We supply furniture shops and want to add a powered adjustable bed base, queen size, for people who read, rest or recover in bed.
It is the kind with a jointed, upholstered deck in a fixed surround on legs, and it stands with its head to a wall.

1. Volume: 4,000 a year. Factory cost, bought parts included: at most 480 US dollars.
2. Mattress: flexible, 1,524 x 2,032 mm. With the bed flat, nothing may show outside it, and the deck must support it to within 25 mm of its edges. It must not slide toward the foot.
3. Movement: back to at least 55 degrees, thighs to at least 35, independently, each in 45 s or less. Wireless handset. Massage at head and foot.
4. Wall: nothing may move past the head of the base. With the back fully up, the sleeper's hips must be at least 120 mm nearer the wall, so that the bedside table stays in reach.
5. Load: 350 kg evenly spread, mattress included, and a 90 kg person sitting on the edge of any section.
6. Safety: no drive may press the deck down on a hand or a pet. The deck holds its place with the power off, and can still be lowered in a power cut.
7. Height: lying surface 350 to 450 mm above the floor when flat.
8. Mass: at most 100 kg complete, as delivery crews carry it upstairs.
9. Surroundings: dry bedroom, 10 to 40 °C, mains 120 V. Beyond the supply unit, no more than 30 V.
10. Making: we are a mid-sized furniture works with woodworking, upholstery, presses, tube bending, welding and laser cutting. Regular suppliers do castings, mouldings, extrusions, machining, plating, coating, electronics and drives.

# The design

## What the deck has to carry

I size for 386 kg (3,790 N), in total a tenth over the brief: 1,700 N on the back, 950 N on the seat and 1,140 N on the legs. The edge sitter's 883 N becomes 1,000 N, placed 678 mm from the centreline.

The deck has four sections: foot 435 mm, thigh 343, seat 457 and head 775. At 1,510 x 2,010 mm it ends 7 mm inside the mattress at the sides, 13 mm at the foot and 9 mm at the head.

## Four choices that set the layout

| Question | Taken | Alternative | Why it loses |
|---|---|---|---|
| How do the hips approach the wall? | Seat on a rolling carriage, pulled by two drag links as the back rises | Hinges on a fixed frame | 0 mm of the 120 asked; a third drive would do it, but costs more |
| How is a section raised? | Rollers push up under its rails | Actuator rod pinned to the section | It lifts at one point, so a sleeper lying to one side twists the section |
| What holds the far end of the legs? | Two links from the carriage | Thigh and foot in one stiff piece | At 43° the feet would rise 778 mm x sin 43° = 530 mm |
| What holds the edge? | Steel outriggers under 12 mm plywood | Plywood alone | See below |

For the edge, a 200 mm strip of plywood overhanging the rail by 313 mm needs 28 mm of thickness at a working stress of 12 MPa. Over 2.2 m² of moving boards that adds 21 kg. Bearers and outriggers of 50 x 25 x 1.5 mm tube, two of them with 2.5 mm walls, weigh 12 kg. One outrigger taking the whole sitter sees 1,000 N x 313 mm / 1,803 mm³ = 174 MPa, so they are S355.

## Lifting by pushing only

Each actuator turns a torque tube with two lift arms, each ending in a roller. The back's 175 mm stroke gives 62°; the legs' 100 mm gives 43°. At 5 mm/s that takes 35 s and 20 s.

The back needs most thrust at full lift. Its moment is (1,700 + 170) N x 0.39 m x cos 62° = 342 N m. The rollers bear 345 mm from the hinge, and the actuator's lever has shrunk to 72 mm, so the thrust is about 4.1 kN. With friction I estimate 5.4 kN, to be tested, and buy 6,000 N units. They are push-only, so weight alone lowers the deck, and self-locking, so it stays put without power.

The crank needs depth: its pin swings 130 mm below a lift pivot that lies 325 mm above the floor. This, with 192 mm legs, puts the cloth 391 to 397 mm up, and 405 mm at the lumbar cushion.

## Weight must bring the carriage home

Since nothing pulls the back down, an empty back must push the loaded carriage back through the drag links. At full lift it has 170 N x 0.39 m x cos 62° = 31 N m. Wheels with plain bores would hold back 0.2 x 2,800 N x 5/22 x 0.23 m = 29 N m, which leaves nothing for the pivots. Each wheel therefore gets two 6200 ball bearings. I then expect about 10 N m, to be tested.

Sleeves under the tracks stop the carriage lifting off. Stop plates stand 12 mm beyond its travel.

## The foot links' hidden load

With the legs barely raised, the foot links slope only 8°. A sitter on the foot section's edge then puts an estimated 4 kN through one link and the knee. The stub that holds the link is braced to the carriage's sill, the knee lug is 32 mm deep, and the outrigger that carries the foot's edge tube has a 2.5 mm wall, and a welded cap to keep its end square.

## Upholstery that folds

The skirts are mitred 25° each side of the knee, which folds 49°. Stretch bands cross the joints; hook-and-loop tape lets one section come off without cutting a seam. The side boards dip in the middle, and the padded edge follows them 3 mm above. A grip patch on the foot section resists sliding, and four mounts there will take a mattress retainer.

## Materials and processes at 4,000 a year

| Pieces | Material | Process | What it asks of the shape |
|---|---|---|---|
| Frame, carriage, section frames | S355 stock tube and angle | Saw, drill, MIG weld, powder coat | Square cuts, room for the torch, vent holes |
| Cheeks, arms, cranks, lugs | S355 plate, 4 and 6 mm | Laser; bush seats reamed after welding | Round corners |
| End and stop plates | S235, 4 mm | Stamp | One outline in several places |
| Links | S235, 8 mm | Laser, ream | Room round the bushes |
| Wheels, lift rollers | Acetal bar | Turn | True treads; too thick to mould without sinking |
| Legs | Beech | Turn, drill, paint | Plain taper |
| Deck boards, surround | Plywood | CNC router | Flat outlines; the surround is varnished |
| Padding | Foam | Slit, saw, rout or die-cut | Slabs and strips |
| Covers | Woven cloth | Cut, sew loose, stretch, staple | No seam after the board is in |
| Control case | ABS V0 | Injection mould | Draft, even walls |

Bought: actuators, massage units, handset, bearings, bushes, fasteners, tapes and a 240 W, 24 V supply with battery back-up. Two 4 A actuators and two 6 W massage motors draw 204 W.

## Order of assembly

1. Weld and coat the frame, carriage, lifters and section frames.
2. Fit the legs, then the carriage on its wheels, keepers and stops.
3. Fit the lifters and actuators, drag links, section frames and rollers.
4. Sew the covers as one loose set, put in the padded boards, and fit the electrics.
5. In the bedroom, lay the frame upside down on the deck, bolt them together, plug in the leads, and screw on the surround.

## Check against the brief

The model that follows has no cure yet for its excess mass, which holds up its release.

| Need | Verdict |
|---|---|
| 1 Cost | Not costed: parts and labour must be priced against the 480 dollars before release. Stock tube, two drives and shared plates serve it; the case's two halves are the only mouldings made for it |
| 2 Mattress outline | Met: surround 1,520 x 2,030 mm. The padding ends at most 13 mm in. The plywood under it, behind 1 mm of cloth and a 10 mm skirt, ends at most 13 + 1 + 10 = 24 mm in. Skirts of 20 mm would save 0.5 kg of plywood, but add foam and leave the plywood 28 to 34 mm in |
| 2 No sliding | To be tested; no retainer bar is fitted |
| 3 Movement, handset, massage | Met: 62° in 35 s, 43° in 20 s at rated speed; both extras are bought units |
| 4 Wall | Met: the head end stays inside the surround; hips move 139 mm |
| 5 Spread load | Not shown for the legs: an even 350 kg puts 3,433 N x 778 / 2,010 = 1,329 N there, over the 1,140 N sized for. Their lift, links and frames have to be recalculated, then the whole tested |
| 5 Edge sitter | To be tested. With a 1.5 mm wall, the capped outrigger would see an estimated 335 MPa against a yield of 355, too little in hand for a seat. Its 2.5 mm wall brings that to 335 MPa x 1,803 / 2,620 mm³ = 231 MPa, for 0.6 kg more. The plywood between the back's outriggers, 465 mm apart, has yet to be calculated |
| 6 Safety | Met: push-only, self-locking. Lowering on battery is to be tested, as the relays need at least 19 V from it |
| 7 Height | Met: 391 to 405 mm |
| 8 Mass | **Missed**: about 120 kg estimated |
| 9 Surroundings | 120 V mains and 24 V met; wheel bearing fits at 40 °C to be tested |
| 10 Making | Met: the works does the steel, wood and upholstery; its regular suppliers machine, coat, mould and deliver the electronics and drives |

The excess mass came with the firm edge, and stays open until about 20 kg is taken out or the buyer accepts it: the steel under the moving sections and the stiff carriage cause much of it. Even so, a sitter at the thigh's rear corner should sink it 9 to 12 mm, so the padded edge touches the side board. That corner needs an outrigger nearer to it, or a gap of over 12 mm. Wheels and lift rollers run at 55 to 60 MPa of contact pressure, high for acetal under standing load, and need a long test.

To spare the crews, the deck and the surround go upstairs separately and are fitted there, with the frame upside down so that bolts and leads lie open. Their plywood weighs (2.9 m² x 12 mm + 0.8 m² x 15 mm) x 600 kg/m³ = 28 kg, which leaves a frame of about 92 kg. It has to be weighed, and a crew has to try turning the finished bed onto its legs: will the buyer then accept about 120 kg complete?

design.py (build123d, millimetres) builds the pieces and their assembly, and ends with product, the parts list, where each made piece names the folder of its shop programs. Its other words: bodies: what moves as one, the first standing still; joins: how the copies of a body hold; joints: a tree, each at 0 in the pose drawn; flexible: thin and springy; loops: pins that close a linkage; couples: gears, screws, belts and cables; cables: drawn only; order: each copy with the way it comes from, and how far; show: about six seconds of the product at work; along: threaded on before the wire is fixed; beside: lies by the product; slings: cloth or cord fast to two bodies; carries: the load of its use; yearly: how many are made in a year; spec: the ratings, loads, sizes and flows of such a product. Part 1 of 2:

FILE: design.py
"""Powered adjustable bed base, queen size: x across the bed, y from the foot to the head."""
from cmath import phase, rect
from math import acos, asin, cos, degrees, radians, sin, sqrt, tan

from build123d import *

# A point of the side view is a complex number, y + z j. Places are given with the deck flat.

# Surround and legs
BED_W, BED_L, SURROUND_T = 1520, 2030, 15
SURROUND_Z, SURROUND_TOP, CORNER_R, ARRIS_R = 215, 342, 12, 3
SWEEP = [(0, SURROUND_TOP), (510, SURROUND_TOP), (800, 309), (1330, 290), (1570, 290), (1880, SURROUND_TOP), (BED_L, SURROUND_TOP)]
SWEEP_R = 900  # the side boards' top line, which the deck's skirt follows
LEG_X, LEG_Y, LEG_H, LEG_TOP_D, LEG_FOOT_D, LEG_R = 535, (400, 1805), 192, 88, 50, 4
STUD_OUT, STUD_IN, LEG_PILOT, LEG_PILOT_DEPTH, LEG_PLATE_HOLE = 30, 70, 7.5, 74, 21
BRACKET, BRACKET_H, BRACKET_Z, BRACKET_HOLES = (40, 40, 3), 70, 265, (28, 22)  # corner angle
SCREW_HOLE, PILOT, PILOT_DEPTH = 4.5, 3, 11

# Steel stock: width, height, wall, corner radius
CROSS, TRACK, POST = (50, 30, 2, 4), (40, 30, 2.5, 5), (20, 40, 2.5, 5)
SILL, BEAM, TORQUE = (50, 25, 2.5, 5), (50, 30, 2.5, 5), (40, 40, 3, 5)
RAIL, BEARER = (25, 25, 2, 4), (50, 25, 1.5, 3)
ANGLE = (40, 30, 5)
THIN, THICK, LINK_T = 4, 6, 8  # plate
M6_HOLE, M8_TAPPED, M10_HOLE, AXLE_HOLE, RIVET_HOLE = 6.6, 8, 10.5, 10.2, 13
DECK_HOLE = 9  # for M6: takes up the weldments' scatter
WELD_GAP = 0.4

# Fixed frame
CROSS_L, TRACK_X, FRAME_Z = 1150, 460, LEG_H + THICK
TRACK_L = BED_L - 2 * SURROUND_T - 2 * THIN
TRACK_Z = FRAME_Z + CROSS[1] + TRACK[1] / 2
TRACK_TOP = TRACK_Z + TRACK[1] / 2
END_PLATE, END_HOLES = (84, 52), (66, 34)  # they carry the surround
STOP_L, STOP_H, STOP_PITCH, STOP_GAP = 90, 44, 56, 12  # the actuator's end switches stop the carriage so far short of them
STAY_X = (TRACK_X + TRACK[0] / 2, BED_W / 2 - SURROUND_T - THIN)  # holds a side board's middle

# Deck
DECK_W, DECK_Z, PIVOT_Z = 1510, 368, 370  # DECK_Z: the boards' underside
FOOT_END, KNEE, THIGH, HIP, LUMBAR, HEAD_END = 12, 447, 790, 1247, 1405, 2022
KNEE_GAP, THIGH_GAP, HIP_GAP = 2.5, 6, 10  # each side of a joint, as each section has its own cover
SECTIONS = {  # from, to, and the gap at each; None at the deck's ends
    "Foot": (FOOT_END, KNEE, None, KNEE_GAP), "Thigh": (KNEE, THIGH, KNEE_GAP, THIGH_GAP),
    "Seat": (THIGH, HIP, THIGH_GAP, HIP_GAP), "Head": (HIP, HEAD_END, HIP_GAP, None)}
LUMBAR_FROM, LUMBAR_H, LUMBAR_R = 31, (7, 13), 2.5  # a wedge cushion on the head section, without a drive of its own
BOARD_T, PAD_T, WADDING_T, SKIRT_T, HEM = 12, 10, 4, 10, 20
BACKING = {"Thigh": 25, "Seat": 25, "Head": 25}  # firm foam glued under the board, behind a deep skirt
CLOTH = 1  # covers are drawn so thick throughout, but are cloth of 0.5, doubled at the hem
BORDER, EDGE_R, HEM_R, SKIRT_GAP, KNEE_MITRE, SEAM = 72, 12, 6, 4, 25, 1.5
SKIN = CLOTH - 0.3  # a cover is drawn tight into its padding, and stands off it by so much
PADDED_W, PADDED_H = DECK_W - 2 * SKIN, BOARD_T + PAD_T + WADDING_T
BOARD_W, FIELD_W, FIELD_H = PADDED_W - 2 * SKIRT_T, PADDED_W - 2 * BORDER, BOARD_T + PAD_T
NOTCH_X, NOTCH_W, NOTCH_DEPTH, NOTCH_R, NOTCH_H = 351, 88, 16, 6, 17  # room for the hinges
TEE_HOLE, SPACER_D = 8, 12
MOUNTS = [(s * x, y) for x, y in ((714, 128), (626, 41)) for s in (-1, 1)]  # on the foot section
MOUNT_L, MOUNT_W, MOUNT_T, MOUNT_BASE_T, HUMP_X, HUMP_H = 58, 20, 1.5, 2, 16, 4
BAND_W, BAND_R, GUSSET_LAP, GUSSET_ANGLE = 60, 30, 20, 55  # stretch cloth, sewn to one cover and hooked onto the next, closes the joints
TAPE_W, TAPE_T, KNEE_TAPE_L = 16, 1.6, 28  # hook-and-loop tape under that edge, which peels open to free a section

# Carriage
POST_X, POST_Y, POST_BOTTOM = 495, (490, 1450), 206
POST_TOP, POST_FACE = DECK_Z - ANGLE[2], POST_X - POST[0] / 2
REST_L, REST_OUT, CARRIAGE_HOLE, CARRIAGE_HOLE_END = 340, 310, 8, 14  # an angle on each post, on which the flat deck rests
CARRIAGE_X = POST_FACE - ANGLE[2]
SILL_X, SILL_L = POST_FACE - SILL[0] / 2, POST_Y[1] - POST_Y[0] + POST[1]  # box from post to post, lower than the angles, so that the outriggers pass over it
BEAM_Y, BEAM_L, SEAT_BOLT_X = (860, 1180), 1320, 250
WHEEL_R, WHEEL_W, FLANGE_R, FLANGE_T, WHEEL_BORE, AXLE_L = 22, 29, 26, 3.5, 24, 50
BEARING, SHIM_T = (10, 30, 9), 0.5  # two 6200 in each wheel, so that the back's weight can push the loaded carriage home
BEARING_FIT = 0.15  # still tight at 40 C, where the acetal seat has grown 0.09
AXLE = complex(-7, TRACK_TOP + WHEEL_R)  # y from the post's middle
KEEPER_D, KEEPER_GAP = 18, 1.5  # sleeves under the tracks keep the carriage from lifting off
KEEPER_Z = TRACK_Z - (TRACK[1] + KEEPER_D) / 2 - KEEPER_GAP
STUB_AT = complex(POST_Y[0] + (POST[0] + POST[1]) / 2, 280)
BRACE_L = 60  # a gusset from each stub to the sill

# Section frames, hinges and links
BUSH_BORE, BUSH_D, BUSH_L, BUSH_FLANGE_D, BUSH_WALL = 15, 17, 9, 23, 1  # flanged composite bush, in an H7 hole
PIVOT_PLAY = 1  # each side, for the weldments' scatter
SLEEVE_L = BUSH_L + 2 * PIVOT_PLAY
PIVOT_GAP = BUSH_WALL + PIVOT_PLAY  # between two plates that turn on each other
CHEEK_X = 332  # outer face
RAIL_X = CHEEK_X + PIVOT_GAP + THICK + RAIL[0] / 2
KNEE_X = RAIL_X + RAIL[0] / 2 + THICK
FOOT_RAIL_X = KNEE_X + PIVOT_GAP + THICK + RAIL[0] / 2
FOOT_LUG_X = FOOT_RAIL_X + RAIL[0] / 2 + THICK
STUB_X = (FOOT_LUG_X, POST_X + POST[0] / 2)
RAIL_Z, RAIL_START = DECK_Z - RAIL[1] / 2, 35
RAILS = {"Back": (HIP + RAIL_START, 1895), "Thigh": (KNEE + 19, THIGH - RAIL_START), "Foot": (58, KNEE - RAIL_START)}
BOLT_Y = {"Back": (1307, 1520, 1870), "Thigh": (486, 730), "Foot": (175, 385)}
BEARER_Y, OUTRIGGER_L = {"Back": (1355, 1820), "Thigh": (555, 690), "Foot": (90,)}, 295  # steel across the bed, for a sitter on its edge
DRESSED_L = BEARER[0] + 20  # the leg rollers run across the first thigh bearer's seams, which are ground flush with the rail over this length
EAR_R, LUG_L, LUG_DROP, LUG_H, KNEE_LUG_H = 14, 70, 4, 22, 32
TAB_W, TAB_REACH, TAB_R, LINK_W = 40, 38, 14, 28
TAB_Z = PIVOT_Z - LUG_DROP - TAB_REACH
FOOT_LINK = (STUB_AT + POST[0] / 2 - TAB_REACH, complex(KNEE - 305, TAB_Z))
DRAG_LINK = (complex(LEG_Y[1], FRAME_Z + CROSS[1] + TAB_REACH), complex(HIP + 178, TAB_Z))

# Lifts
ROLLER_R, ROLLER_W = 18, 19.5
ROLL_DROP = PIVOT_Z - DECK_Z + RAIL[1] + ROLLER_R  # roller axles and lift pivots lie so far under the hinges
BOSS_R, TUBE_AT, ACTUATOR_X, CRANK_X, ANCHOR_DROP = 15, complex(50, -10), -130, 15, 27
ARM_X = CHEEK_X + PIVOT_GAP  # inner face
LIFTS = {  # hinge; way along y; lift pivot from the hinge; arm; crank pin from the pivot; actuator drawn in; stroke
    "Back": (HIP, 1, 190, 330, complex(-80, -103), 345, 175),
    "Leg": (THIGH, -1, 125, 140, complex(-46, -71), 270, 100)}
CHEEK_H, CHEEK_STEP, SPINE_H = 74, 70, 32
GUIDES, GUIDE_D, GUIDE_R, GUIDE_PLAY = {"Back": (HIP + 425, 250), "Thigh": (THIGH - 216, 146)}, 8, 12, 1.2  # middle and length
GUIDE_DROP = 2 * ROLLER_R + GUIDE_PLAY + GUIDE_D / 2
POSE = {"Back": 16, "Leg": 24}

# Electrics
PCB_L, PCB_W, PCB_T, PCB_Z, PCB_HOLES = 120, 100, 1.6, 8, (110, 90)
PLUG_X, BUTTON_X = {"Head": -42, "Foot": -28, "supply": -13, "Leg": 7, "Back": 27}, 44
PLUG_H = 15  # the tallest plug, Mini-Fit Jr, with its latch
PEG_D, PEG_IN = 3, {"Head": 4.7, "Foot": 4.7, "supply": 6.7}  # the Micro-Fit and Mini-Fit sockets' pegs, from the board's edge
CASE_L, CASE_W, CASE_H, WALL, BASE_L, CORING = 132, 110, 32, 2.5, 166, 15
WINDOW = (100, PCB_Z + PCB_T - WALL + PLUG_H + 3)
SUPPLY, MASSAGE, UNIT_SCREWS, UNIT_FLANGE = (130, 90, 55), (110, 64, 46), 150, 3
MAINS_PLUG, MAINS_AT, HANDSET, HANDSET_AT = (23, 14, 35), (440, 1950), (50, 150, 18), (340, 1930)
CASE_AT, SUPPLY_AT, MASSAGE_Y = (110, 1092), (230, 937), {"Head": 1700, "Foot": 260}
CABLE_D, CLIP_T, CLIP_W, CLIP_REACH = 5, 1.2, 9, 11
CLIPS = {  # where each lead is clipped to the boards
    "mains": [(270, 1060)], "Back": [(45, 985)], "Leg": [(78, 960)],
    "Head": [(210, 1080), (210, 1285), (210, 1440), (30, 1600)], "Foot": [(110, 935), (110, 750), (110, 622), (110, 480), (30, 350)]}

LOW, HIGH = (Align.CENTER, Align.CENTER, Align.MIN), (Align.CENTER, Align.CENTER, Align.MAX)
SIDES = (-1, 1)


# ---- Linkage
def meet(a, ra, b, rb, side):
    """The point ra from a and rb from b."""
    d = abs(b - a)
    return a + rect(ra, phase(b - a) + side * acos((ra**2 + d**2 - rb**2) / (2 * ra * d)))


def lift_points(name):
    """Lift pivot, roller, crank pin and the actuator's rear pin."""
    hinge, way, offset, arm, crank, closed, _ = LIFTS[name]
    anchor = complex(crank.real - sqrt(closed**2 - (crank.imag + ANCHOR_DROP)**2), -ANCHOR_DROP)
    return [complex(hinge + way * (offset + p.real), PIVOT_Z - ROLL_DROP + p.imag) for p in (0, arm, crank, anchor)]


def arm_angle(name, angle):
    _, _, offset, arm, *_ = LIFTS[name]
    a = radians(angle)
    return angle + degrees(asin((offset * sin(a) + ROLL_DROP * (cos(a) - 1)) / arm))


def top_angle(name):
    """How far the section rises at the actuator's full stroke."""
    _, way, offset, arm, _, closed, stroke = LIFTS[name]
    pivot, _, pin, anchor = lift_points(name)
    turn = way * phase((meet(pivot, abs(pin - pivot), anchor, closed + stroke, way) - pivot) / (pin - pivot))
    roller = complex(offset, -ROLL_DROP) + rect(arm, turn)
    return degrees(phase(roller) + asin(ROLL_DROP / abs(roller)))


def swing(point, about, angle):
    return about + (point - about) * rect(1, radians(angle))


def linkage(back, leg):
    """Every joint's value with the back and the thigh raised so far from flat."""
    hip, thigh, knee = (complex(y, PIVOT_Z) for y in (HIP, THIGH, KNEE))
    q = {"back": back, "thigh": -leg}
    fixed, eye = DRAG_LINK
    up = swing(eye, hip, back)
    q["slide"] = fixed.real - sqrt(abs(eye - fixed)**2 - (up - fixed).imag**2) - up.real
    q["drag link"] = degrees(phase((up + q["slide"] - fixed) / (eye - fixed)))
    fixed, eye = FOOT_LINK
    raised = swing(knee, thigh, -leg)
    up = meet(raised, abs(eye - knee), fixed, abs(eye - fixed), -1)
    q["knee"] = degrees(phase((up - raised) / (eye - knee))) + leg
    q["foot link"] = degrees(phase((up - fixed) / (eye - fixed)))
    for name, angle in (("Back", back), ("Leg", leg)):
        pivot, _, pin, anchor = lift_points(name)
        turn = q[f"{name} lifter"] = LIFTS[name][1] * arm_angle(name, angle)
        reach = swing(pin, pivot, turn) - anchor
        q[f"{name} actuator"] = degrees(phase(reach / (pin - anchor)))
        q[f"{name} rod"] = abs(reach) - abs(pin - anchor)
    return q


TRAVEL = [linkage(k / 100 * top_angle("Back"), k / 100 * top_angle("Leg")) for k in range(101)]
NOW, TOP = linkage(*POSE.values()), TRAVEL[-1]
STOP_Y = (POST_Y[0] + POST[1] / 2 + POST[0] + TOP["slide"] + STOP_GAP + STOP_L / 2, POST_Y[1] + AXLE.real - FLANGE_R - STOP_GAP - STOP_L / 2)
STOP_BOLT_Y = [y + s * STOP_PITCH / 2 for y in STOP_Y for s in SIDES]


# ---- Steel
def plate(corners, holes, thickness, window=False):
    """A flat piece about x = 0, from corners (y, z, radius) and holes (point, diameter)."""
    with BuildPart() as piece:
        with BuildSketch(Plane.YZ):
            with BuildLine():
                FilletPolyline([c[:2] for c in corners], radius=[c[2] for c in corners], close=True)
            make_face()
            for at, d in holes:
                with Locations((at.real, at.imag)):
                    Circle(d / 2, mode=Mode.SUBTRACT)
            if window:
                with Locations((0, -WELD_GAP)):
                    RectangleRounded(TORQUE[0] + 2 * WELD_GAP, TORQUE[1] + 2 * WELD_GAP, TORQUE[3], mode=Mode.SUBTRACT)
        extrude(amount=thickness / 2, both=True)
    return piece.part


def tube(stock, length, bolts=(), across=()):
    """Box section along y. Bolts at these y pass up through it; holes across are (y, z, diameter, diameter in the wall at -x)."""
    w, h, wall, r = stock
    with BuildPart() as piece:
        with BuildSketch(Plane.XZ):
            RectangleRounded(w, h, r)
            RectangleRounded(w - 2 * wall, h - 2 * wall, r - wall, mode=Mode.SUBTRACT)
        extrude(amount=length / 2, both=True)
        for y in bolts:
            with Locations((0, y, -h / 2)):
                Hole(DECK_HOLE / 2, 2 * h)
        for y, z, d, entry in across:
            with Locations(Location((-w / 2, y, z), (0, 90, 0))):
                Hole(d / 2, 2 * w)
                Hole(entry / 2, w / 2)
    return piece.part


def make_cross_tube():
    with BuildPart() as piece:
        add(tube(CROSS, CROSS_L))
        with Locations([(0, s * LEG_X, -CROSS[1] / 2) for s in SIDES]):
            Hole(RIVET_HOLE / 2, CROSS[1] / 2)
    return piece.part


def make_leg_plate():
    """Seats the whole top of a leg; the rivet nut's flange lies in its hole."""
    return plate([(s * LEG_TOP_D / 2, t * LEG_TOP_D / 2, LEG_TOP_D / 2 - 4) for s, t in ((-1, -1), (1, -1), (1, 1), (-1, 1))], [(0, LEG_PLATE_HOLE)], THICK)


def make_track():
    return tube(TRACK, TRACK_L, across=[(y - BED_L / 2, 0, M6_HOLE, M10_HOLE) for y in STOP_BOLT_Y])  # sleeves go in through the inner wall


def make_stay():
    return tube(RAIL, STAY_X[1] - STAY_X[0])


def make_end_plate():
    w, h = END_PLATE[0] / 2, END_PLATE[1] / 2
    holes = [(complex(s * END_HOLES[0], t * END_HOLES[1]) / 2, SCREW_HOLE) for s in SIDES for t in SIDES]
    return plate([(-w, -h, 6), (w, -h, 6), (w, h, 6), (-w, h, 6)], holes + [(0, M6_HOLE)], THIN)  # the middle hole vents the track


def make_stop_plate():
    w, low = STOP_L / 2, 3 - TRACK[1] / 2
    corners = [(-w, low, 2), (w, low, 2), (w, low + STOP_H + 3, 2), (-w, low + STOP_H + 3, 2)]
    return plate(corners, [(s * STOP_PITCH / 2, M6_HOLE) for s in SIDES], THIN)


def make_link_tab():
    w = TAB_W / 2
    corners = [(-w, TAB_REACH, 2), (-w, TAB_REACH - w, 10), (-TAB_R, -TAB_R, TAB_R), (TAB_R, -TAB_R, TAB_R), (w, TAB_REACH - w, 10), (w, TAB_REACH, 2)]
    return plate(corners, [(0, M10_HOLE)], THICK)


def make_carriage_rail():
    w, h, t = ANGLE  # square ends
    with BuildPart() as piece:
        with BuildSketch(Plane.XZ):
            Polygon((0, 0), (h, 0), (h, t), (t, t), (t, w), (0, w), align=None)
        extrude(amount=REST_L / 2, both=True)
        with Locations([(h / 2, s * (REST_L / 2 - CARRIAGE_HOLE_END), t) for s in SIDES]):
            Hole(CARRIAGE_HOLE / 2)
    return piece.part


def make_sill():
    return tube(SILL, SILL_L)


def make_seat_beam():
    return tube(BEAM, BEAM_L, bolts=[s * SEAT_BOLT_X for s in SIDES])


def make_post():
    middle = (POST_TOP + POST_BOTTOM) / 2
    return tube(POST, POST_TOP - POST_BOTTOM, across=[(z - middle, -y, AXLE_HOLE, AXLE_HOLE) for y, z in ((AXLE.real, AXLE.imag), (0, KEEPER_Z))])


def make_stub():
    return tube(POST, STUB_X[1] - STUB_X[0])


def make_stub_brace():
    """Leads the foot link's push from the stub into the sill; its origin is the middle of the stub's rear face."""
    sill = DECK_Z - BEAM[1] - STUB_AT.imag
    top, low = sill - SILL[3], POST[3] - POST[1] / 2
    return plate([(0, low, 2), (POST[0] / 2, low, 4), (BRACE_L, sill - SILL[1], 4), (BRACE_L, top, 2), (0, top, 2)], [], THIN)


def make_cheek():
    """Carries the hip and thigh hinges and both lift pivots; its origin is the thigh hinge."""
    leg, back = (lift_points(n)[0] - complex(THIGH, PIVOT_Z) for n in ("Leg", "Back"))
    seat, top, low, r, b = HIP - THIGH, -LUG_DROP, -LUG_DROP - CHEEK_H, EAR_R - 0.1, BOSS_R - 1
    floor, w = DECK_Z - PIVOT_Z - BEAM[1], BEAM[0] / 2 + WELD_GAP
    corners = [(leg.real - BOSS_R, leg.imag + BOSS_R, b), (leg.real - BOSS_R, leg.imag - BOSS_R, b), (0, low, 30), (seat, low, 30),
               (back.real + BOSS_R, back.imag - BOSS_R, b), (back.real + BOSS_R, back.imag + BOSS_R, b), (seat + CHEEK_STEP, back.imag + BOSS_R, 30),
               (seat + EAR_R, top - 6, 6), (seat + EAR_R, EAR_R, r), (seat - EAR_R, EAR_R, r), (seat - EAR_R, top, 3)]
    for y in reversed(BEAM_Y):
        corners += [(y - THIGH + w, top, 2), (y - THIGH + w, floor, BEAM[3]), (y - THIGH - w, floor, BEAM[3]), (y - THIGH - w, top, 2)]
    corners += [(EAR_R, top, 3), (EAR_R, EAR_R, r), (-EAR_R, EAR_R, r), (-EAR_R, top - 6, 6), (-CHEEK_STEP, leg.imag + BOSS_R, 30)]
    return plate(corners, [(hole, M10_HOLE) for hole in (leg, 0, seat, back)], THICK)


def make_spine():
    """Takes both actuators' rear eyes; its origin is the middle of its top edge."""
    leg, back = (lift_points(n)[3] - complex(sum(BEAM_Y) / 2, DECK_Z - 4) for n in ("Leg", "Back"))
    w, r = (BEAM_Y[1] - BEAM_Y[0] - BEAM[0]) / 2, 11.5
    corners = [(-w, 0, 3), (-w, -SPINE_H, 3), (leg.real - r, -SPINE_H, 6), (leg.real - r, leg.imag - r, r),
               (back.real + r, back.imag - r, r), (back.real + r, -SPINE_H, 6), (w, -SPINE_H, 3), (w, 0, 3)]
    return plate(corners, [(leg, M10_HOLE), (back, M10_HOLE)], THICK)


def make_rail(name):
    start, end = RAILS[name]
    return tube(RAIL, end - start, bolts=[y - (start + end) / 2 for y in BOLT_Y[name]])


def make_bearer(rail_x):
    return tube(BEARER, 2 * rail_x - RAIL[0], across=[(0, 0, SCREW_HOLE, SCREW_HOLE)])  # the small hole vents it


def make_outrigger():
    return tube(BEARER, OUTRIGGER_L)


def make_capped_outrigger():
    """Of the sills' thicker stock, as the foot's edge outrigger both bends and twists it."""
    return tube(SILL, OUTRIGGER_L)


def make_outrigger_cap():
    """Keeps the tube square where the edge outrigger twists it; the hole vents it."""
    w, h = ((side - SILL[2]) / 2 for side in SILL[:2])
    return plate([(-w, -h, 2), (w, -h, 2), (w, h, 2), (-w, h, 2)], [(0, SCREW_HOLE)], THIN)


def make_roller_guide(name):
    """Keeps a lift roller under its rail when the base is carried or turned over."""
    w = GUIDES[name][1] / 2
    with BuildPart() as piece:
        with BuildLine(Plane.YZ):
            FilletPolyline((-w, 0), (-w, -GUIDE_DROP), (w, -GUIDE_DROP), (w, 0), radius=GUIDE_R)
        with BuildSketch():
            with Locations((0, -w)):
                Circle(GUIDE_D / 2)
        sweep()
    return piece.part


def make_hinge_lug(hole):
    r, low = EAR_R - 0.1, -LUG_DROP - LUG_H
    corners = [(-EAR_R, EAR_R, r), (-EAR_R, low, 22), (LUG_L, low, 4), (LUG_L, -LUG_DROP, 4), (EAR_R, -LUG_DROP, 3), (EAR_R, EAR_R, r)]
    return plate(corners, [(0, hole)], THICK)


def make_knee_lug():
    """Deep and well rounded at its neck; its front slopes away from the foot board, which folds round it."""
    r, top = EAR_R - 0.1, -LUG_DROP
    corners = [(-EAR_R, EAR_R, r), (-EAR_R, 2 * top, EAR_R), (EAR_R / 2, top - KNEE_LUG_H, EAR_R), (2 * EAR_R, top - KNEE_LUG_H, 30),
               (LUG_L, top - LUG_H, 4), (LUG_L, top, 4), (EAR_R + 2, top, 10), (EAR_R - 3, EAR_R, r)]
    return plate(corners, [(0, M10_HOLE)], THICK)


def make_link(ends):
    length = abs(ends[1] - ends[0])
    with BuildPart() as piece:
        with BuildSketch(Plane.YZ):
            with Locations((length / 2, 0)):
                SlotCenterToCenter(length, LINK_W)
            with Locations((0, 0), (length, 0)):
                Circle(BUSH_D / 2, mode=Mode.SUBTRACT)
        extrude(amount=LINK_T / 2, both=True)
    return piece.part

def make_torque_tube():
    return tube(TORQUE, 2 * ARM_X, across=[(0, 0, PILOT, PILOT)])  # the small hole vents it


def make_lift_arm(name):
    arm, r, w = LIFTS[name][3], BOSS_R - 1, TORQUE[0] / 2 + 5
    low = TUBE_AT.imag - w
    corners = [(-BOSS_R, BOSS_R, r), (-BOSS_R, -BOSS_R + 3, r), (TUBE_AT.real - w, low, 10), (TUBE_AT.real + w, low, 30),
               (arm + BOSS_R, -BOSS_R + 3, r), (arm + BOSS_R, BOSS_R, r)]
    return plate(corners, [(0, BUSH_D), (arm, M8_TAPPED)], THICK)

def make_crank(name):
    """Its origin is the torque tube's middle. The pin's hole is plugged for coating, and greased at assembly."""
    pin, w, r = LIFTS[name][4] - TUBE_AT, TORQUE[0] / 2 + 10, BOSS_R - 1
    corners = [(-w, w, 12), (pin.real - r, pin.imag + r / 2, r), (pin.real - r, pin.imag - 1.5 * r, r), (w, -w - 6, 12), (w, w, 12)]
    return plate(corners, [(pin, M10_HOLE)], THIN, window=True)


def make_corner_bracket():
    w, _, t = BRACKET
    with BuildPart() as piece:
        with BuildSketch():
            Polygon((0, 0), (w, 0), (w, t), (t, t), (t, w), (0, w), align=None)
        extrude(amount=BRACKET_H / 2, both=True)
        for s in SIDES:
            reach, z = BRACKET_HOLES[0], s * BRACKET_HOLES[1]
            with Locations(Location((reach, 0, z), (90, 0, 0)), Location((0, reach, z), (0, 90, 0))):
                Hole(SCREW_HOLE / 2)
    return piece.part


def humped_strip(length, width):
    """Strip with two humps, which clamp the legs of a mattress retainer."""
    half = [(HUMP_X - 8, 0), (HUMP_X - 3, HUMP_H), (HUMP_X + 3, HUMP_H), (HUMP_X + 8, 0), (length / 2, 0)]
    with BuildPart() as strip:
        with BuildSketch(Plane.XZ):
            with BuildLine():
                FilletPolyline([(x, z + MOUNT_T / 2) for x, z in [(-x, z) for x, z in reversed(half)] + half], radius=4)
            trace(line_width=MOUNT_T)
        extrude(amount=width / 2, both=True)
    return strip.part


def make_retainer_plate():
    with BuildPart() as piece:
        add(humped_strip(MOUNT_L + 2, MOUNT_W + 2))
        with BuildSketch():
            RectangleRounded(MOUNT_L, MOUNT_W, 5)
            Circle(M6_HOLE / 2, mode=Mode.SUBTRACT)
        extrude(amount=2 * HUMP_H, both=True, mode=Mode.INTERSECT)
    return piece.part


def make_retainer_base():
    """The clamp's lower jaw: it stands on the spacer and backs both humps."""
    with BuildPart() as piece:
        with BuildSketch():
            RectangleRounded(MOUNT_L, MOUNT_W, 5)
            Circle(M6_HOLE / 2, mode=Mode.SUBTRACT)
        extrude(amount=MOUNT_BASE_T)
    return piece.part


# ---- Wood
def sweep_line(rise):
    return FilletPolyline([(y, z + rise) for y, z in SWEEP], radius=SWEEP_R)


def plate_pilots(middle):
    return [(middle + s * END_HOLES[0] / 2, TRACK_Z + t * END_HOLES[1] / 2) for s in SIDES for t in SIDES]


def side_pilots():
    ends = (SURROUND_T + BRACKET_HOLES[0], BED_L - SURROUND_T - BRACKET_HOLES[0])
    return [(y, BRACKET_Z + s * BRACKET_HOLES[1]) for y in ends for s in SIDES] + plate_pilots(BED_L / 2)


def end_pilots():
    corner = [(s * (BED_W / 2 - SURROUND_T - BRACKET_HOLES[0]), BRACKET_Z + t * BRACKET_HOLES[1]) for s in SIDES for t in SIDES]
    return corner + plate_pilots(-TRACK_X) + plate_pilots(TRACK_X)


def make_side_board(side):
    """The inner face lies on x = 0."""
    with BuildPart() as piece:
        with BuildSketch(Plane.YZ):
            with BuildLine():
                sweep_line(-SURROUND_Z)
                Polyline((BED_L, SURROUND_TOP - SURROUND_Z), (BED_L, 0), (0, 0), (0, SURROUND_TOP - SURROUND_Z))
            make_face()
            with Locations((BED_L / 2, 0)):
                Rectangle(BED_L - 2 * SURROUND_T, 2 * SURROUND_TOP, mode=Mode.INTERSECT)
        extrude(amount=SURROUND_T, dir=(side, 0, 0))
        fillet(piece.faces().sort_by(Axis.X)[::side][-1].edges().filter_by(Axis.Z, reverse=True), ARRIS_R)
        with Locations([Location((0, y, z - SURROUND_Z), (0, 90, 0)) for y, z in side_pilots()]):
            Hole(PILOT / 2, PILOT_DEPTH)
    return piece.part


def make_end_board():
    """The inner face lies on y = 0."""
    h = SURROUND_TOP - SURROUND_Z
    with BuildPart() as piece:
        with BuildSketch() as plan:
            Rectangle(BED_W, SURROUND_T, align=(Align.CENTER, Align.MAX))
            fillet(plan.vertices().group_by(Axis.Y)[0], CORNER_R)
        extrude(amount=h)
        with BuildSketch(Plane.YZ) as section:
            Rectangle(SURROUND_T, h, align=(Align.MAX, Align.MIN))
            fillet(section.vertices().group_by(Axis.X)[0], ARRIS_R)
        extrude(amount=BED_W, both=True, mode=Mode.INTERSECT)
        with Locations([Location((x, 0, z - SURROUND_Z), (90, 0, 0)) for x, z in end_pilots()]):
            Hole(PILOT / 2, PILOT_DEPTH)
    return piece.part


def make_leg():
    with BuildPart() as piece:
        Cone(LEG_FOOT_D / 2, LEG_TOP_D / 2, LEG_H, align=LOW)
        fillet(piece.edges().group_by(Axis.Z)[0], LEG_R)
        with Locations((0, 0, LEG_H)):
            Hole(LEG_PILOT / 2, LEG_PILOT_DEPTH)
    return piece.part


# ---- Deck sections: each has its origin under the board, at its end toward the foot
def span(name, free_end=0, joint=0):
    """The ends of a section's padding, drawn in by so much at the deck's end and at a joint."""
    start, end, *gaps = SECTIONS[name]
    first, last = (SKIN + (free_end if gap is None else gap + joint) for gap in gaps)
    return first, end - start - last


def joint_ends(name):
    return [y for y, gap in zip(span(name), SECTIONS[name][2:]) if gap]


def tee_places(name):
    start = SECTIONS[name][0]
    rail = "Back" if name == "Head" else name
    x, rows = (SEAT_BOLT_X, BEAM_Y) if name == "Seat" else (FOOT_RAIL_X if name == "Foot" else RAIL_X, BOLT_Y[rail])
    return [(s * x, y - start) for y in rows for s in SIDES]


def clip_places(name):
    start, end, *_ = SECTIONS[name]
    return [(x, y - start) for places in CLIPS.values() for x, y in places if start < y < end]


def unit_pilots(name):
    """Screws under a board: x, y, and the thickness that each clamps."""
    units = [(*CASE_AT, WALL), (*SUPPLY_AT, UNIT_FLANGE)] if name == "Seat" else [(0, MASSAGE_Y[name], UNIT_FLANGE)] if name in MASSAGE_Y else []
    return ([(x + s * UNIT_SCREWS / 2, y - SECTIONS[name][0], t) for x, y, t in units for s in SIDES]
            + [(x + CLIP_REACH, y, 2 * CLIP_T) for x, y in clip_places(name)])


def side_view(name, skin, top, short=0):
    """A section's outline from the side, `skin` outside the padding and `short` of the skirt's lower edge."""
    start, end, *_ = SECTIONS[name]
    first, last = span(name, -skin, -skin)
    with BuildSketch() as view:
        with BuildLine():
            sweep_line(SKIRT_GAP - skin + short)
            Polyline((BED_L, SURROUND_TOP + SKIRT_GAP - skin + short), (BED_L, DECK_Z + top), (0, DECK_Z + top), (0, SURROUND_TOP + SKIRT_GAP - skin + short))
        make_face()
        with Locations((start + first, 0)):
            Rectangle(last - first, 2 * DECK_Z, align=Align.MIN, mode=Mode.INTERSECT)
        if KNEE in (start, end):  # the skirts are mitred, so that the knee can fold
            w, drop = KNEE_GAP + SKIN - skin, 50
            flare = w + drop * tan(radians(KNEE_MITRE))
            Polygon((KNEE - w, DECK_Z), (KNEE - flare, DECK_Z - drop), (KNEE + flare, DECK_Z - drop), (KNEE + w, DECK_Z), align=None, mode=Mode.SUBTRACT)
    return Plane.YZ * Pos(-start, -DECK_Z) * view.sketch


def padded(name, skin):
    """The upholstered shape, `skin` outside the padding."""
    half, ends = PADDED_W / 2 + skin, span(name, -skin, -skin)
    free = [y for y, gap in zip(ends, SECTIONS[name][2:]) if gap is None]
    with BuildPart() as body:
        extrude(side_view(name, skin, PADDED_H + skin), amount=half, both=True)
        low = [e for e in body.edges() if e.center().Z < -HEM]
        fillet([e for e in low if abs(e.center().X) > half - 0.1 and abs(e.tangent_at().Y) > 0.9 or any(abs(e.center().Y - y) < 0.1 for y in free)], HEM_R + skin)
        fillet(body.edges().group_by(Axis.Z)[-1], EDGE_R + skin)
        first, last = span(name, SKIRT_T + skin, -BORDER)
        with Locations((0, (first + last) / 2, -skin)):  # the room between the skirts
            Box(BOARD_W - 2 * (BACKING.get(name, 0) + skin), last - first, DECK_Z, align=HIGH, mode=Mode.SUBTRACT)
        first, last = span(name, BORDER, -BORDER)
        with BuildSketch(Plane.XY.offset(FIELD_H + skin)):  # the field inside the border
            with Locations((0, (first + last) / 2)):
                Rectangle(FIELD_W - skin, last - first - skin)
        extrude(amount=2 * WADDING_T, taper=-45, mode=Mode.SUBTRACT)
        if name == "Head":
            with BuildSketch(Plane.XY.offset(FIELD_H + skin)):  # the lumbar cushion's bed
                Rectangle(2 * PADDED_W, 2 * (LUMBAR - HIP) - skin)
            extrude(amount=2 * WADDING_T, taper=-45, mode=Mode.SUBTRACT)
        for y, gap, way in zip(span(name), SECTIONS[name][2:], (1, -1)):
            for s in SIDES if gap is None else []:  # the border's mitred seams
                with Locations(Location((s * PADDED_W / 2, y, PADDED_H - SEAM + skin * sqrt(2)), (0, 0, -45 * s * way)) * Rot(45, 0, 0)):
                    Box(4 * BORDER, EDGE_R, EDGE_R, align=(Align.CENTER, Align.MIN, Align.MIN), mode=Mode.SUBTRACT)
    return body.part


def make_cover(name, inner=SKIN - CLOTH, outer=SKIN):
    outside, inside = padded(name, outer), padded(name, inner)
    first, last = span(name, SKIRT_T + HEM, HEM)
    with BuildPart() as piece:
        add(outside)
        add(inside, mode=Mode.SUBTRACT)
        with Locations((0, (first + last) / 2, 0)):  # hemmed under the board
            Box(BOARD_W - 2 * (BACKING.get(name, 0) + HEM), last - first, 4 * CLOTH, mode=Mode.SUBTRACT)
        with Locations([(s * (CARRIAGE_X + ANGLE[0] / 2), KNEE - SECTIONS[name][0], 0) for s in SIDES]):  # bare where the board rests on the carriage
            Box(ANGLE[0] + HEM, 3 * HEM, 4 * CLOTH, mode=Mode.SUBTRACT)
        with Locations([(s * NOTCH_X, y, 0) for y in joint_ends(name) for s in SIDES]):
            Box(NOTCH_W, 3 * HEM, 2 * NOTCH_H, mode=Mode.SUBTRACT)
        for x, y in MOUNTS if name == "Foot" else []:
            with Locations((x, y, 0)):
                Hole(M6_HOLE / 2)
                Box(HEM + 4, HEM + 4, 4 * CLOTH, mode=Mode.SUBTRACT)  # room for the tee nut
    return piece.part


def make_board(name):
    first, last = span(name, SKIRT_T)
    with BuildPart() as piece:
        with BuildSketch():
            with Locations((0, (first + last) / 2)):
                Rectangle(BOARD_W, last - first)
            with Locations([(s * NOTCH_X, y) for y in joint_ends(name) for s in SIDES]):
                RectangleRounded(NOTCH_W, 2 * NOTCH_DEPTH, NOTCH_R, mode=Mode.SUBTRACT)
            with Locations(tee_places(name) + (MOUNTS if name == "Foot" else [])):
                Circle(TEE_HOLE / 2, mode=Mode.SUBTRACT)
            with Locations([place[:2] for place in unit_pilots(name)]):
                Circle(PILOT / 2, mode=Mode.SUBTRACT)
        extrude(amount=BOARD_T)
    return piece.part


def slab(x, y, thickness, holes=(), d=SPACER_D):
    """Foam or cloth from x[0] to x[1] and y[0] to y[1]: sawn square, or die-cut with round corners if it has holes."""
    with BuildPart() as piece:
        with BuildSketch() as plan:
            with Locations((sum(x) / 2, sum(y) / 2)):
                Rectangle(x[1] - x[0], y[1] - y[0])
            if holes:
                fillet(plan.vertices(), 2)
                with Locations(holes):
                    Circle(d / 2, mode=Mode.SUBTRACT)
        extrude(amount=thickness)
    return piece.part


WADDING_W = BORDER - WADDING_T - EDGE_R
WADDING_X = PADDED_W / 2 - EDGE_R - WADDING_W / 2


def make_pad(name):
    w = PADDED_W / 2 - WADDING_T  # foam stops short of the cover's round edges, into which it is really pulled
    left, holes = (0, MOUNTS[1::2]) if name == "Foot" else (-w, [])  # what is die-cut comes in halves
    return slab((left, w), span(name, WADDING_T, WADDING_T), PAD_T, holes)


def make_wadding(name):
    holes = [(0, MOUNTS[0][1])] if name == "Foot" else []
    first, last = span(name, EDGE_R, EDGE_R)
    return slab((-WADDING_W / 2, WADDING_W / 2), (LUMBAR - HIP + WADDING_T + 2 if name == "Head" else first, last), WADDING_T, holes, SPACER_D + 2)


def make_end_wadding():
    return slab((0, WADDING_X - WADDING_W / 2), (-WADDING_W / 2, WADDING_W / 2), WADDING_T, [(MOUNTS[3][0], 0)], SPACER_D + 2)


def make_skirt(name):
    with BuildPart() as piece:
        extrude(side_view(name, 0, BOARD_T, HEM_R), amount=SKIRT_T / 2, both=True)
    return piece.part


def make_backing(name):
    first, last = span(name, SKIRT_T)
    with BuildPart() as piece:
        extrude(side_view(name, 0, 0, HEM_R), amount=BACKING[name] / 2, both=True)
        with Locations((0, (first + last) / 2, 0)):
            Box(BOARD_W, last - first, DECK_Z, mode=Mode.INTERSECT)
    return piece.part


def wedge(skin, short=0):
    """The lumbar cushion from the side, `skin` outside its foam."""
    first, last = LUMBAR_FROM + SKIN - skin + short, LUMBAR - HIP - SKIN + skin - short
    return [(first, -skin), (last, -skin), (last, LUMBAR_H[1] + skin), (first, LUMBAR_H[0] + skin)]


def cushion(skin, short=0):
    with BuildPart() as body:
        with BuildSketch(Plane.YZ):
            Polygon(*wedge(skin, short), align=None)
        extrude(amount=PADDED_W / 2 - WADDING_T + skin - short, both=True)
        if not short:
            fillet(body.faces().sort_by(Axis.Z)[-1].edges(), LUMBAR_R + skin)
            slope = degrees(phase(complex(LUMBAR - HIP - LUMBAR_FROM, LUMBAR_H[1] - LUMBAR_H[0])))
            for s in SIDES:  # the border's seams
                with Locations(Location((s * FIELD_W / 2, LUMBAR_FROM, LUMBAR_H[0] - SEAM + skin * sqrt(2)), (slope, 0, 0)) * Rot(0, -45, 0)):
                    Box(EDGE_R, 4 * BORDER, EDGE_R, align=(Align.MIN, Align.CENTER, Align.MIN), mode=Mode.SUBTRACT)
    return body.part


def make_lumbar_pad():
    return cushion(0, LUMBAR_R - CLOTH)


def make_lumbar_cover(inner=SKIN - CLOTH, outer=SKIN):
    outside, inside = cushion(outer), cushion(inner)
    with BuildPart() as piece:
        add(outside)
        add(inside, mode=Mode.SUBTRACT)
        with Locations((0, (LUMBAR_FROM + LUMBAR - HIP) / 2, 0)):  # hemmed underneath
            Box(PADDED_W - 2 * HEM, LUMBAR - HIP - LUMBAR_FROM - 2 * HEM, 4 * CLOTH, mode=Mode.SUBTRACT)
    return piece.part


END_SKIRT_H = DECK_Z + BOARD_T - SURROUND_TOP - SKIRT_GAP - HEM_R


def make_end_skirt():
    with BuildPart() as piece:
        Box(BOARD_W, SKIRT_T, END_SKIRT_H)
    return piece.part


def make_grip_patch():
    w = FIELD_W / 2 - CLOTH
    return slab((-w, w), (span("Foot", BORDER + CLOTH)[0], KNEE - FOOT_END - BAND_W / 2), CLOTH)


FIELD_BAND, BORDER_BAND = (FIELD_W - 2 * CLOTH, FIELD_H), (WADDING_W, PADDED_H)
BANDS = {  # the joint's fold, the band's length, and the height of the padding under it
    "Hip band": (NOW["back"], *FIELD_BAND), "Thigh band": (-NOW["thigh"], *FIELD_BAND), "Knee band": (-NOW["knee"], *FIELD_BAND),
    "Thigh border band": (-NOW["thigh"], *BORDER_BAND), "Knee border band": (-NOW["knee"], *BORDER_BAND)}
TAPES = {"Long": FIELD_BAND[0], "Short": BORDER_BAND[0], "Knee": KNEE_TAPE_L}
GUSSET_TOP = DECK_Z + PADDED_H - EDGE_R - PIVOT_Z
GUSSETS = {"Thigh": (THIGH_GAP, 52, "Short"), "Knee": (KNEE_GAP, 31, "Knee")}  # the joint's gap, from the seam to the tape's middle, and the tape


def band_line(name):
    """Its sewn edge toward the foot, its fold, and its other edge on the tape, from the hinge."""
    fold, _, padding = BANDS[name]
    h = DECK_Z + padding + SKIN + CLOTH / 2 - PIVOT_Z
    corner = -h * tan(radians(fold / 2)) - TAPE_T / sin(radians(fold))
    return complex(-BAND_W / 2, h), complex(corner, h), swing(complex(BAND_W / 2, h + TAPE_T), 0, fold)


def make_band(name):
    with BuildPart() as piece:
        with BuildSketch(Plane.YZ):
            with BuildLine():
                FilletPolyline([(p.real, p.imag) for p in band_line(name)], radius=BAND_R)
            trace(line_width=CLOTH)
        extrude(amount=BANDS[name][1] / 2, both=True)
    return piece.part


def make_gusset(gap, depth, angle):
    """Closes a joint from the side. Its origin is the hinge."""
    w, top = gap + GUSSET_LAP, GUSSET_TOP
    tip = rect(depth, radians(-90 - angle))
    corners = [(w, top, 2), (-w, top, 2), (tip.real, tip.imag, 2), (-depth * tan(radians(angle / 2)), -depth, 0.9 * depth), (w, -depth, 2)]
    return plate(corners, [], CLOTH)


def make_thigh_gusset():
    return make_gusset(THIGH_GAP, 52, GUSSET_ANGLE)


def make_knee_gusset():
    w, top, low = KNEE_GAP + GUSSET_LAP, GUSSET_TOP, SURROUND_TOP + SKIRT_GAP + HEM_R - PIVOT_Z
    return plate([(w, top, 2), (-w + 6, top, 2), (-w + 6, low, 6), (w, low, 2)], [], CLOTH)


# ---- Plastics
def make_wheel():
    with BuildPart() as piece:
        Cylinder(WHEEL_R, WHEEL_W, align=LOW)
        Cylinder(FLANGE_R, FLANGE_T, align=LOW)
        Hole(WHEEL_BORE / 2)
        with Locations((0, 0, 0), (0, 0, WHEEL_W)):  # seats for 6200 bearings
            Hole((BEARING[1] - BEARING_FIT) / 2, BEARING[2])
    return piece.part


def make_roller():
    """Solid, with a cylindrical tread: it stands for hours under the raised deck."""
    with BuildPart() as piece:
        Cylinder(ROLLER_R, ROLLER_W, align=LOW)
        Hole(AXLE_HOLE / 2)
    return piece.part


def case_outside():
    with BuildPart() as shape:
        with BuildSketch():
            RectangleRounded(CASE_L, CASE_W, 6)
        extrude(amount=CASE_H, taper=1.5)
        fillet(shape.edges().group_by(Axis.Z)[-1], 4)
    return shape.part


def make_case_cover():
    outside = case_outside()
    with BuildPart() as piece:
        add(outside)
        offset(amount=-WALL, openings=piece.faces().sort_by(Axis.Z)[0])
        seat = PCB_Z + PCB_T - WALL
        with GridLocations(*PCB_HOLES, 2, 2):  # bosses that clamp the board, cored from outside
            with Locations((0, 0, seat)):
                Cone(3.4, 4.8, CASE_H - seat - 1, align=LOW)
                Cone(1.2, 1, CASE_H - seat, align=LOW, mode=Mode.SUBTRACT)
            with Locations((0, 0, CASE_H)):
                Cone(2.3, 2.8, CORING, align=HIGH, mode=Mode.SUBTRACT)
        with BuildSketch(Plane.XZ.offset(CASE_W / 2)):  # window for the plugs, the button and the lamp
            Trapezoid(WINDOW[0], WINDOW[1], 85, align=(Align.CENTER, Align.MIN))
        extrude(amount=-2 * WALL, mode=Mode.SUBTRACT)
    return piece.part


def make_case_base():
    with BuildPart() as piece:
        with BuildSketch():
            RectangleRounded(BASE_L, CASE_W, 6)
        extrude(amount=WALL, taper=1)
        with GridLocations(*PCB_HOLES, 2, 2):
            Cone(5.5, 4.8, PCB_Z, align=LOW)
            Cone(3.4, 3.1, PCB_Z - WALL, align=LOW, mode=Mode.SUBTRACT)
            Hole(1.6)
        with GridLocations(UNIT_SCREWS, 0, 2, 1):
            Hole(SCREW_HOLE / 2)
    return piece.part


def make_circuit_board():
    with BuildPart() as piece:
        Box(PCB_L, PCB_W, PCB_T, align=LOW)
        with GridLocations(*PCB_HOLES, 2, 2):
            Hole(1.6)
        with Locations([(PLUG_X[n], inset - PCB_W / 2) for n, inset in PEG_IN.items()]):
            Hole(PEG_D / 2)
    return piece.part


# ---- Bought
EYE, SLOT, ROD_D, TUBE_D, MOTOR_D, MOTOR_OFF, MOTOR_L, GEAR_Z, GEAR_H = 28, 8.2, 25, 38, 46, 46, 92, 18, 45
LEAD = (-0.9 * MOTOR_OFF, 0, GEAR_Z - 11)  # where the actuator's lead leaves

def make_actuator(closed):
    top = closed - 22
    with BuildPart() as piece:
        with BuildSketch(Plane.XY.offset(GEAR_Z)):
            with Locations((-MOTOR_OFF / 2, 0)):
                SlotCenterToCenter(MOTOR_OFF, MOTOR_D + 6)
        extrude(amount=GEAR_H)
        Box(EYE, EYE, GEAR_Z, align=LOW)
        with Locations(Rot(90, 0, 0)):
            Cylinder(EYE / 2, EYE)
            Hole(AXLE_HOLE / 2)
        with Locations((0, 0, -2)):
            Box(2 * EYE, SLOT, EYE, mode=Mode.SUBTRACT)
        with Locations(LEAD):
            Cylinder(5, 11, align=LOW)
        with Locations((-MOTOR_OFF, 0, GEAR_Z + GEAR_H)):
            Cylinder(MOTOR_D / 2 - 2, MOTOR_L, align=LOW)
        with Locations((0, 0, top)):
            Cylinder(TUBE_D / 2, top - GEAR_Z, align=HIGH)
            Cylinder(TUBE_D / 2 + 1.5, 14, align=HIGH)
            Hole(ROD_D / 2 + 0.15, top - GEAR_Z - GEAR_H + 2)
    return piece.part


def make_actuator_rod(closed):
    with BuildPart() as piece:
        with Locations((0, 0, closed + ROD_D / 2)):
            Cylinder(ROD_D / 2, closed + ROD_D / 2 - GEAR_Z - GEAR_H, align=HIGH)
        with Locations(Location((0, 0, closed), (90, 0, 0))):
            Hole(AXLE_HOLE / 2)
    return piece.part


def make_unit(size):
    """A closed unit with a flange for two screws."""
    with BuildPart() as piece:
        Box(*size, align=LOW)
        fillet(piece.edges().group_by(Axis.Z)[-1].filter_by(Axis.X), size[2] / 3)
        Box(BASE_L, size[1], UNIT_FLANGE, align=LOW)
        with GridLocations(UNIT_SCREWS, 0, 2, 1):
            Hole(SCREW_HOLE / 2)
    return piece.part

def make_screw(d, length, head, high, socket=0, hexagon=False, flange=0):
    with BuildPart() as piece:
        with BuildSketch():
            RegularPolygon(head / 2, 6, major_radius=False) if hexagon else Circle(head / 2)
        extrude(amount=high)
        if not hexagon:
            fillet(piece.edges().group_by(Axis.Z)[-1], 0.7 * high)
        if socket:
            with BuildSketch(Plane.XY.offset(high)):
                RegularPolygon(socket / 2, 6, major_radius=False)
            extrude(amount=-0.6 * high, mode=Mode.SUBTRACT)
        if flange:
            Cone(flange / 2, 0.6 * head, 0.3 * high, align=LOW)
        Cylinder(d / 2, length, align=HIGH)
    return piece.part


def make_shoulder_screw(length):
    with BuildPart() as piece:
        Cylinder(4, 13, align=HIGH)
        Cylinder(5, length, align=LOW)
        with Locations((0, 0, length)):
            Cylinder(8, 7, align=LOW)
        with BuildSketch(Plane.XY.offset(length + 7)):
            RegularPolygon(2.5, 6, major_radius=False)
        extrude(amount=-4.2, mode=Mode.SUBTRACT)
    return piece.part


def make_nut(d, flats, hexagon, high):
    with BuildPart() as piece:
        with BuildSketch():
            RegularPolygon(flats / 2, 6, major_radius=False)
        extrude(amount=hexagon)
        Cylinder(0.47 * flats, high, align=LOW)
        Hole(d / 2)
    return piece.part


def make_ring(bore, d, high):
    with BuildPart() as piece:
        Cylinder(d / 2, high, align=LOW)
        Hole(bore / 2)
    return piece.part


def make_bearing_outer():
    with BuildPart() as piece:
        add(make_ring(17, *BEARING[1:]))
        chamfer(piece.edges().filter_by(GeomType.CIRCLE).group_by(SortBy.RADIUS)[-1], 0.3)
    return piece.part


def make_flanged_nut(d, flange, flange_t, barrel, depth):
    with BuildPart() as piece:  # tee nut or rivet nut, without prongs or knurl
        Cylinder(flange / 2, flange_t, align=LOW)
        Cylinder(barrel / 2, depth, align=HIGH)
        Hole(d / 2)
    return piece.part


def make_tube_plug(stock, head, depth):
    (h, w), (wall, r) = sorted(stock[:2]), stock[2:]  # without ribs
    with BuildPart() as piece:
        with BuildSketch():
            RectangleRounded(w, h, r)
        extrude(amount=head)
        fillet(piece.edges().group_by(Axis.Z)[-1], 0.4 * head)
        with BuildSketch():
            RectangleRounded(w - 2 * wall, h - 2 * wall, r - wall)
            RectangleRounded(w - 4 * wall, h - 4 * wall, 0.5, mode=Mode.SUBTRACT)
        extrude(amount=-depth)
    return piece.part


def make_bush():
    with BuildPart() as piece:  # without its rolled joint
        Cylinder(BUSH_FLANGE_D / 2, BUSH_WALL, align=LOW)
        Cylinder(BUSH_D / 2, BUSH_L, align=LOW)
        Hole(BUSH_BORE / 2)
    return piece.part


def make_cable_clip():
    r = CABLE_D / 2 + CLIP_T
    with BuildPart() as piece:
        with BuildSketch(Plane.XZ):
            Rectangle(CLIP_REACH + CLIP_W / 2, 2 * CLIP_T, align=Align.MIN)
            with Locations((0, r)):
                Circle(r)
                Circle(CABLE_D / 2, mode=Mode.SUBTRACT)
        extrude(amount=CLIP_W / 2, both=True)
        with Locations((CLIP_REACH, 0, 0)):
            Hole(SCREW_HOLE / 2)
    return piece.part


def make_tape(length):
    """The hook half is sewn to a band or gusset, the loop half to a cover."""
    with BuildPart() as piece:  # both halves, closed, in one
        Box(length, TAPE_W, TAPE_T, align=LOW)
    return piece.part


def make_mains_plug():
    """NEMA 1-15P: blades 12.7 apart, 6.35 and 7.94 wide."""
    with BuildPart() as piece:  # body and brass blades in one
        Box(*MAINS_PLUG, align=LOW)
        fillet(piece.edges().filter_by(Axis.Z), 4)
        for s, width in zip(SIDES, (7.94, 6.35)):
            with Locations((s * 12.7 / 2, 0, 0)):
                Box(1.52, width, 16.7, align=HIGH)
    return piece.part


def make_handset():
    with BuildPart() as piece:
        with BuildSketch():
            RectangleRounded(*HANDSET[:2], 15)
        extrude(amount=HANDSET[2])
        fillet(piece.edges().group_by(Axis.Z)[-1], 4)
        with Locations((0, 10, HANDSET[2])), GridLocations(20, 24, 2, 4):  # up and down for back and legs, two massages, flat and stop
            Cylinder(6, 1.5, align=LOW)
    return piece.part


def make_hanger_bolt():
    with BuildPart() as piece:
        Cylinder(5, STUD_OUT, align=LOW)
        Cylinder(5, STUD_IN, align=HIGH)
    return piece.part


CLIP_END = 4.5


def make_clevis_pin(length):
    with BuildPart() as piece:
        Cylinder(5, length, align=HIGH)
        Cylinder(9, 4, align=LOW)
        with Locations(Location((0, 0, CLIP_END - length), (0, 90, 0))):
            Hole(1.6)
    return piece.part


def make_r_clip():
    with BuildPart() as piece:
        with BuildLine():
            FilletPolyline((18, 0), (-25, 0), (-25, 12), (-15, 12), (-8, 2.6), (-2.5, 6.25), (2.5, 6.25), (8, 3), (12, 7), radius=[5, 5, 4, 2, 3, 3, 2])
        with BuildSketch(Plane.YZ.offset(18)):
            Circle(1.25)
        sweep()
    return piece.part


def turned(about, angle):
    return Pos(0, about.real, about.imag) * Rot(angle, 0, 0) * Pos(0, -about.real, -about.imag)


BODY, JOINTS = {"frame": Location()}, []


def where(body, x, point):
    return [round(v, 3) for v in (BODY[body] * Pos(x, point.real, point.imag)).position]


def limits(value):
    return [round(end(q[value] for q in TRAVEL) - NOW[value], 2) for end in (min, max)]


def along(body, way):
    return [round(v, 5) for v in (Rot(*BODY[body].orientation) * Pos(way)).position]


def hinge(body, on, about, value=None, x=0, **more):
    BODY[body] = BODY[on] * turned(about, NOW.get(value, 0))
    JOINTS.append({"name": body, "type": "hinge", "on": on, "moves": body, "at": where(on, x, about), "axis": [1, 0, 0], **more})
    if value:
        JOINTS[-1]["range"] = limits(value)


def slide(body, on, x, point, way, value, **more):
    BODY[body] = BODY[on] * Pos(0, way.real * NOW[value], way.imag * NOW[value])
    JOINTS.append({"name": body, "type": "slide", "on": on, "moves": body, "at": where(on, x, point), "axis": along(on, (0, way.real, way.imag)),
                   "range": limits(value), **more})


HIP_AT, THIGH_AT, KNEE_AT = (complex(y, PIVOT_Z) for y in (HIP, THIGH, KNEE))
HANDS = {-1: "left", 1: "right"}
LINK_X, DRAG_X = FOOT_LUG_X + PIVOT_GAP + LINK_T / 2, KNEE_X + PIVOT_GAP + LINK_T / 2
WHEEL_X, ROLLER_X = POST_FACE - SHIM_T, ARM_X + THICK + 0.25
slide("carriage", "frame", 0, POST_Y[0] + AXLE, 1, "slide")
hinge("back", "carriage", HIP_AT, "back")
hinge("thigh", "carriage", THIGH_AT, "thigh")
hinge("foot", "thigh", KNEE_AT, "knee")
for s in SIDES:
    hinge(f"{HANDS[s]} foot link", "carriage", FOOT_LINK[0], "foot link", s * LINK_X)
    hinge(f"{HANDS[s]} drag link", "frame", DRAG_LINK[0], "drag link", s * DRAG_X)
WHEELS = [(f"{HANDS[s]} {end} wheel", s, y + AXLE) for end, y in zip(("foot", "head"), POST_Y) for s in SIDES]
for body, s, at in WHEELS:
    hinge(body, "carriage", at, x=s * (WHEEL_X - WHEEL_W / 2))
for n in LIFTS:
    pivot, roller, pin, anchor = lift_points(n)
    hinge(f"{n} lifter", "carriage", pivot, f"{n} lifter")
    hinge(f"{n} actuator", "carriage", anchor, f"{n} actuator", ACTUATOR_X)
    slide(f"{n} rod", f"{n} actuator", ACTUATOR_X, anchor, rect(1, phase(pin - anchor)), f"{n} rod", holds_by=[f"{n} actuator rod-1", f"{n} actuator-1"])
    for s in SIDES:
        hinge(f"{n} {HANDS[s]} roller", f"{n} lifter", roller, x=s * (ROLLER_X + ROLLER_W / 2))

# ---- Copies, joins and the order of assembly
COPIES, JOINS, ORDER = {}, [], []
UP, DOWN, HEADWARD = (0, 0, 1), (0, 0, -1), (0, 1, 0)


def put(steps, piece, body, place, way=None, travel=60, **joins):
    """Adds a copy, which comes in from `way`; weld=[copies] and the like join it."""
    COPIES.setdefault(piece, []).append((body, place))
    copy = f"{piece}-{len(COPIES[piece])}"
    JOINS.extend([copy, other, how] for how, others in joins.items() for other in others)
    step(steps, copy, body, way, travel)
    return copy


def step(steps, what, body, way, travel):
    steps.append({"put": [what]})
    if way:
        steps[-1].update({"from": along(body, way), "travel": travel})


def group(name, steps, body, way, travel, into=ORDER):
    into.append({"group": name, "steps": steps})
    step(into, "@" + name, body, way, travel)


def at(x, point, spin=0):
    return Pos(x, point.real, point.imag) * Rot(0, 0, spin)


def axle(x, point, way):
    return at(x, point) * Rot(0, 90 * way, 0)


def fasten(steps, piece, body, place, travel=60, **joins):
    """A screw, nut or bush that comes in along its own z."""
    return put(steps, piece, body, place, tuple((Rot(*place.orientation) * Pos(UP)).position), travel, **joins)
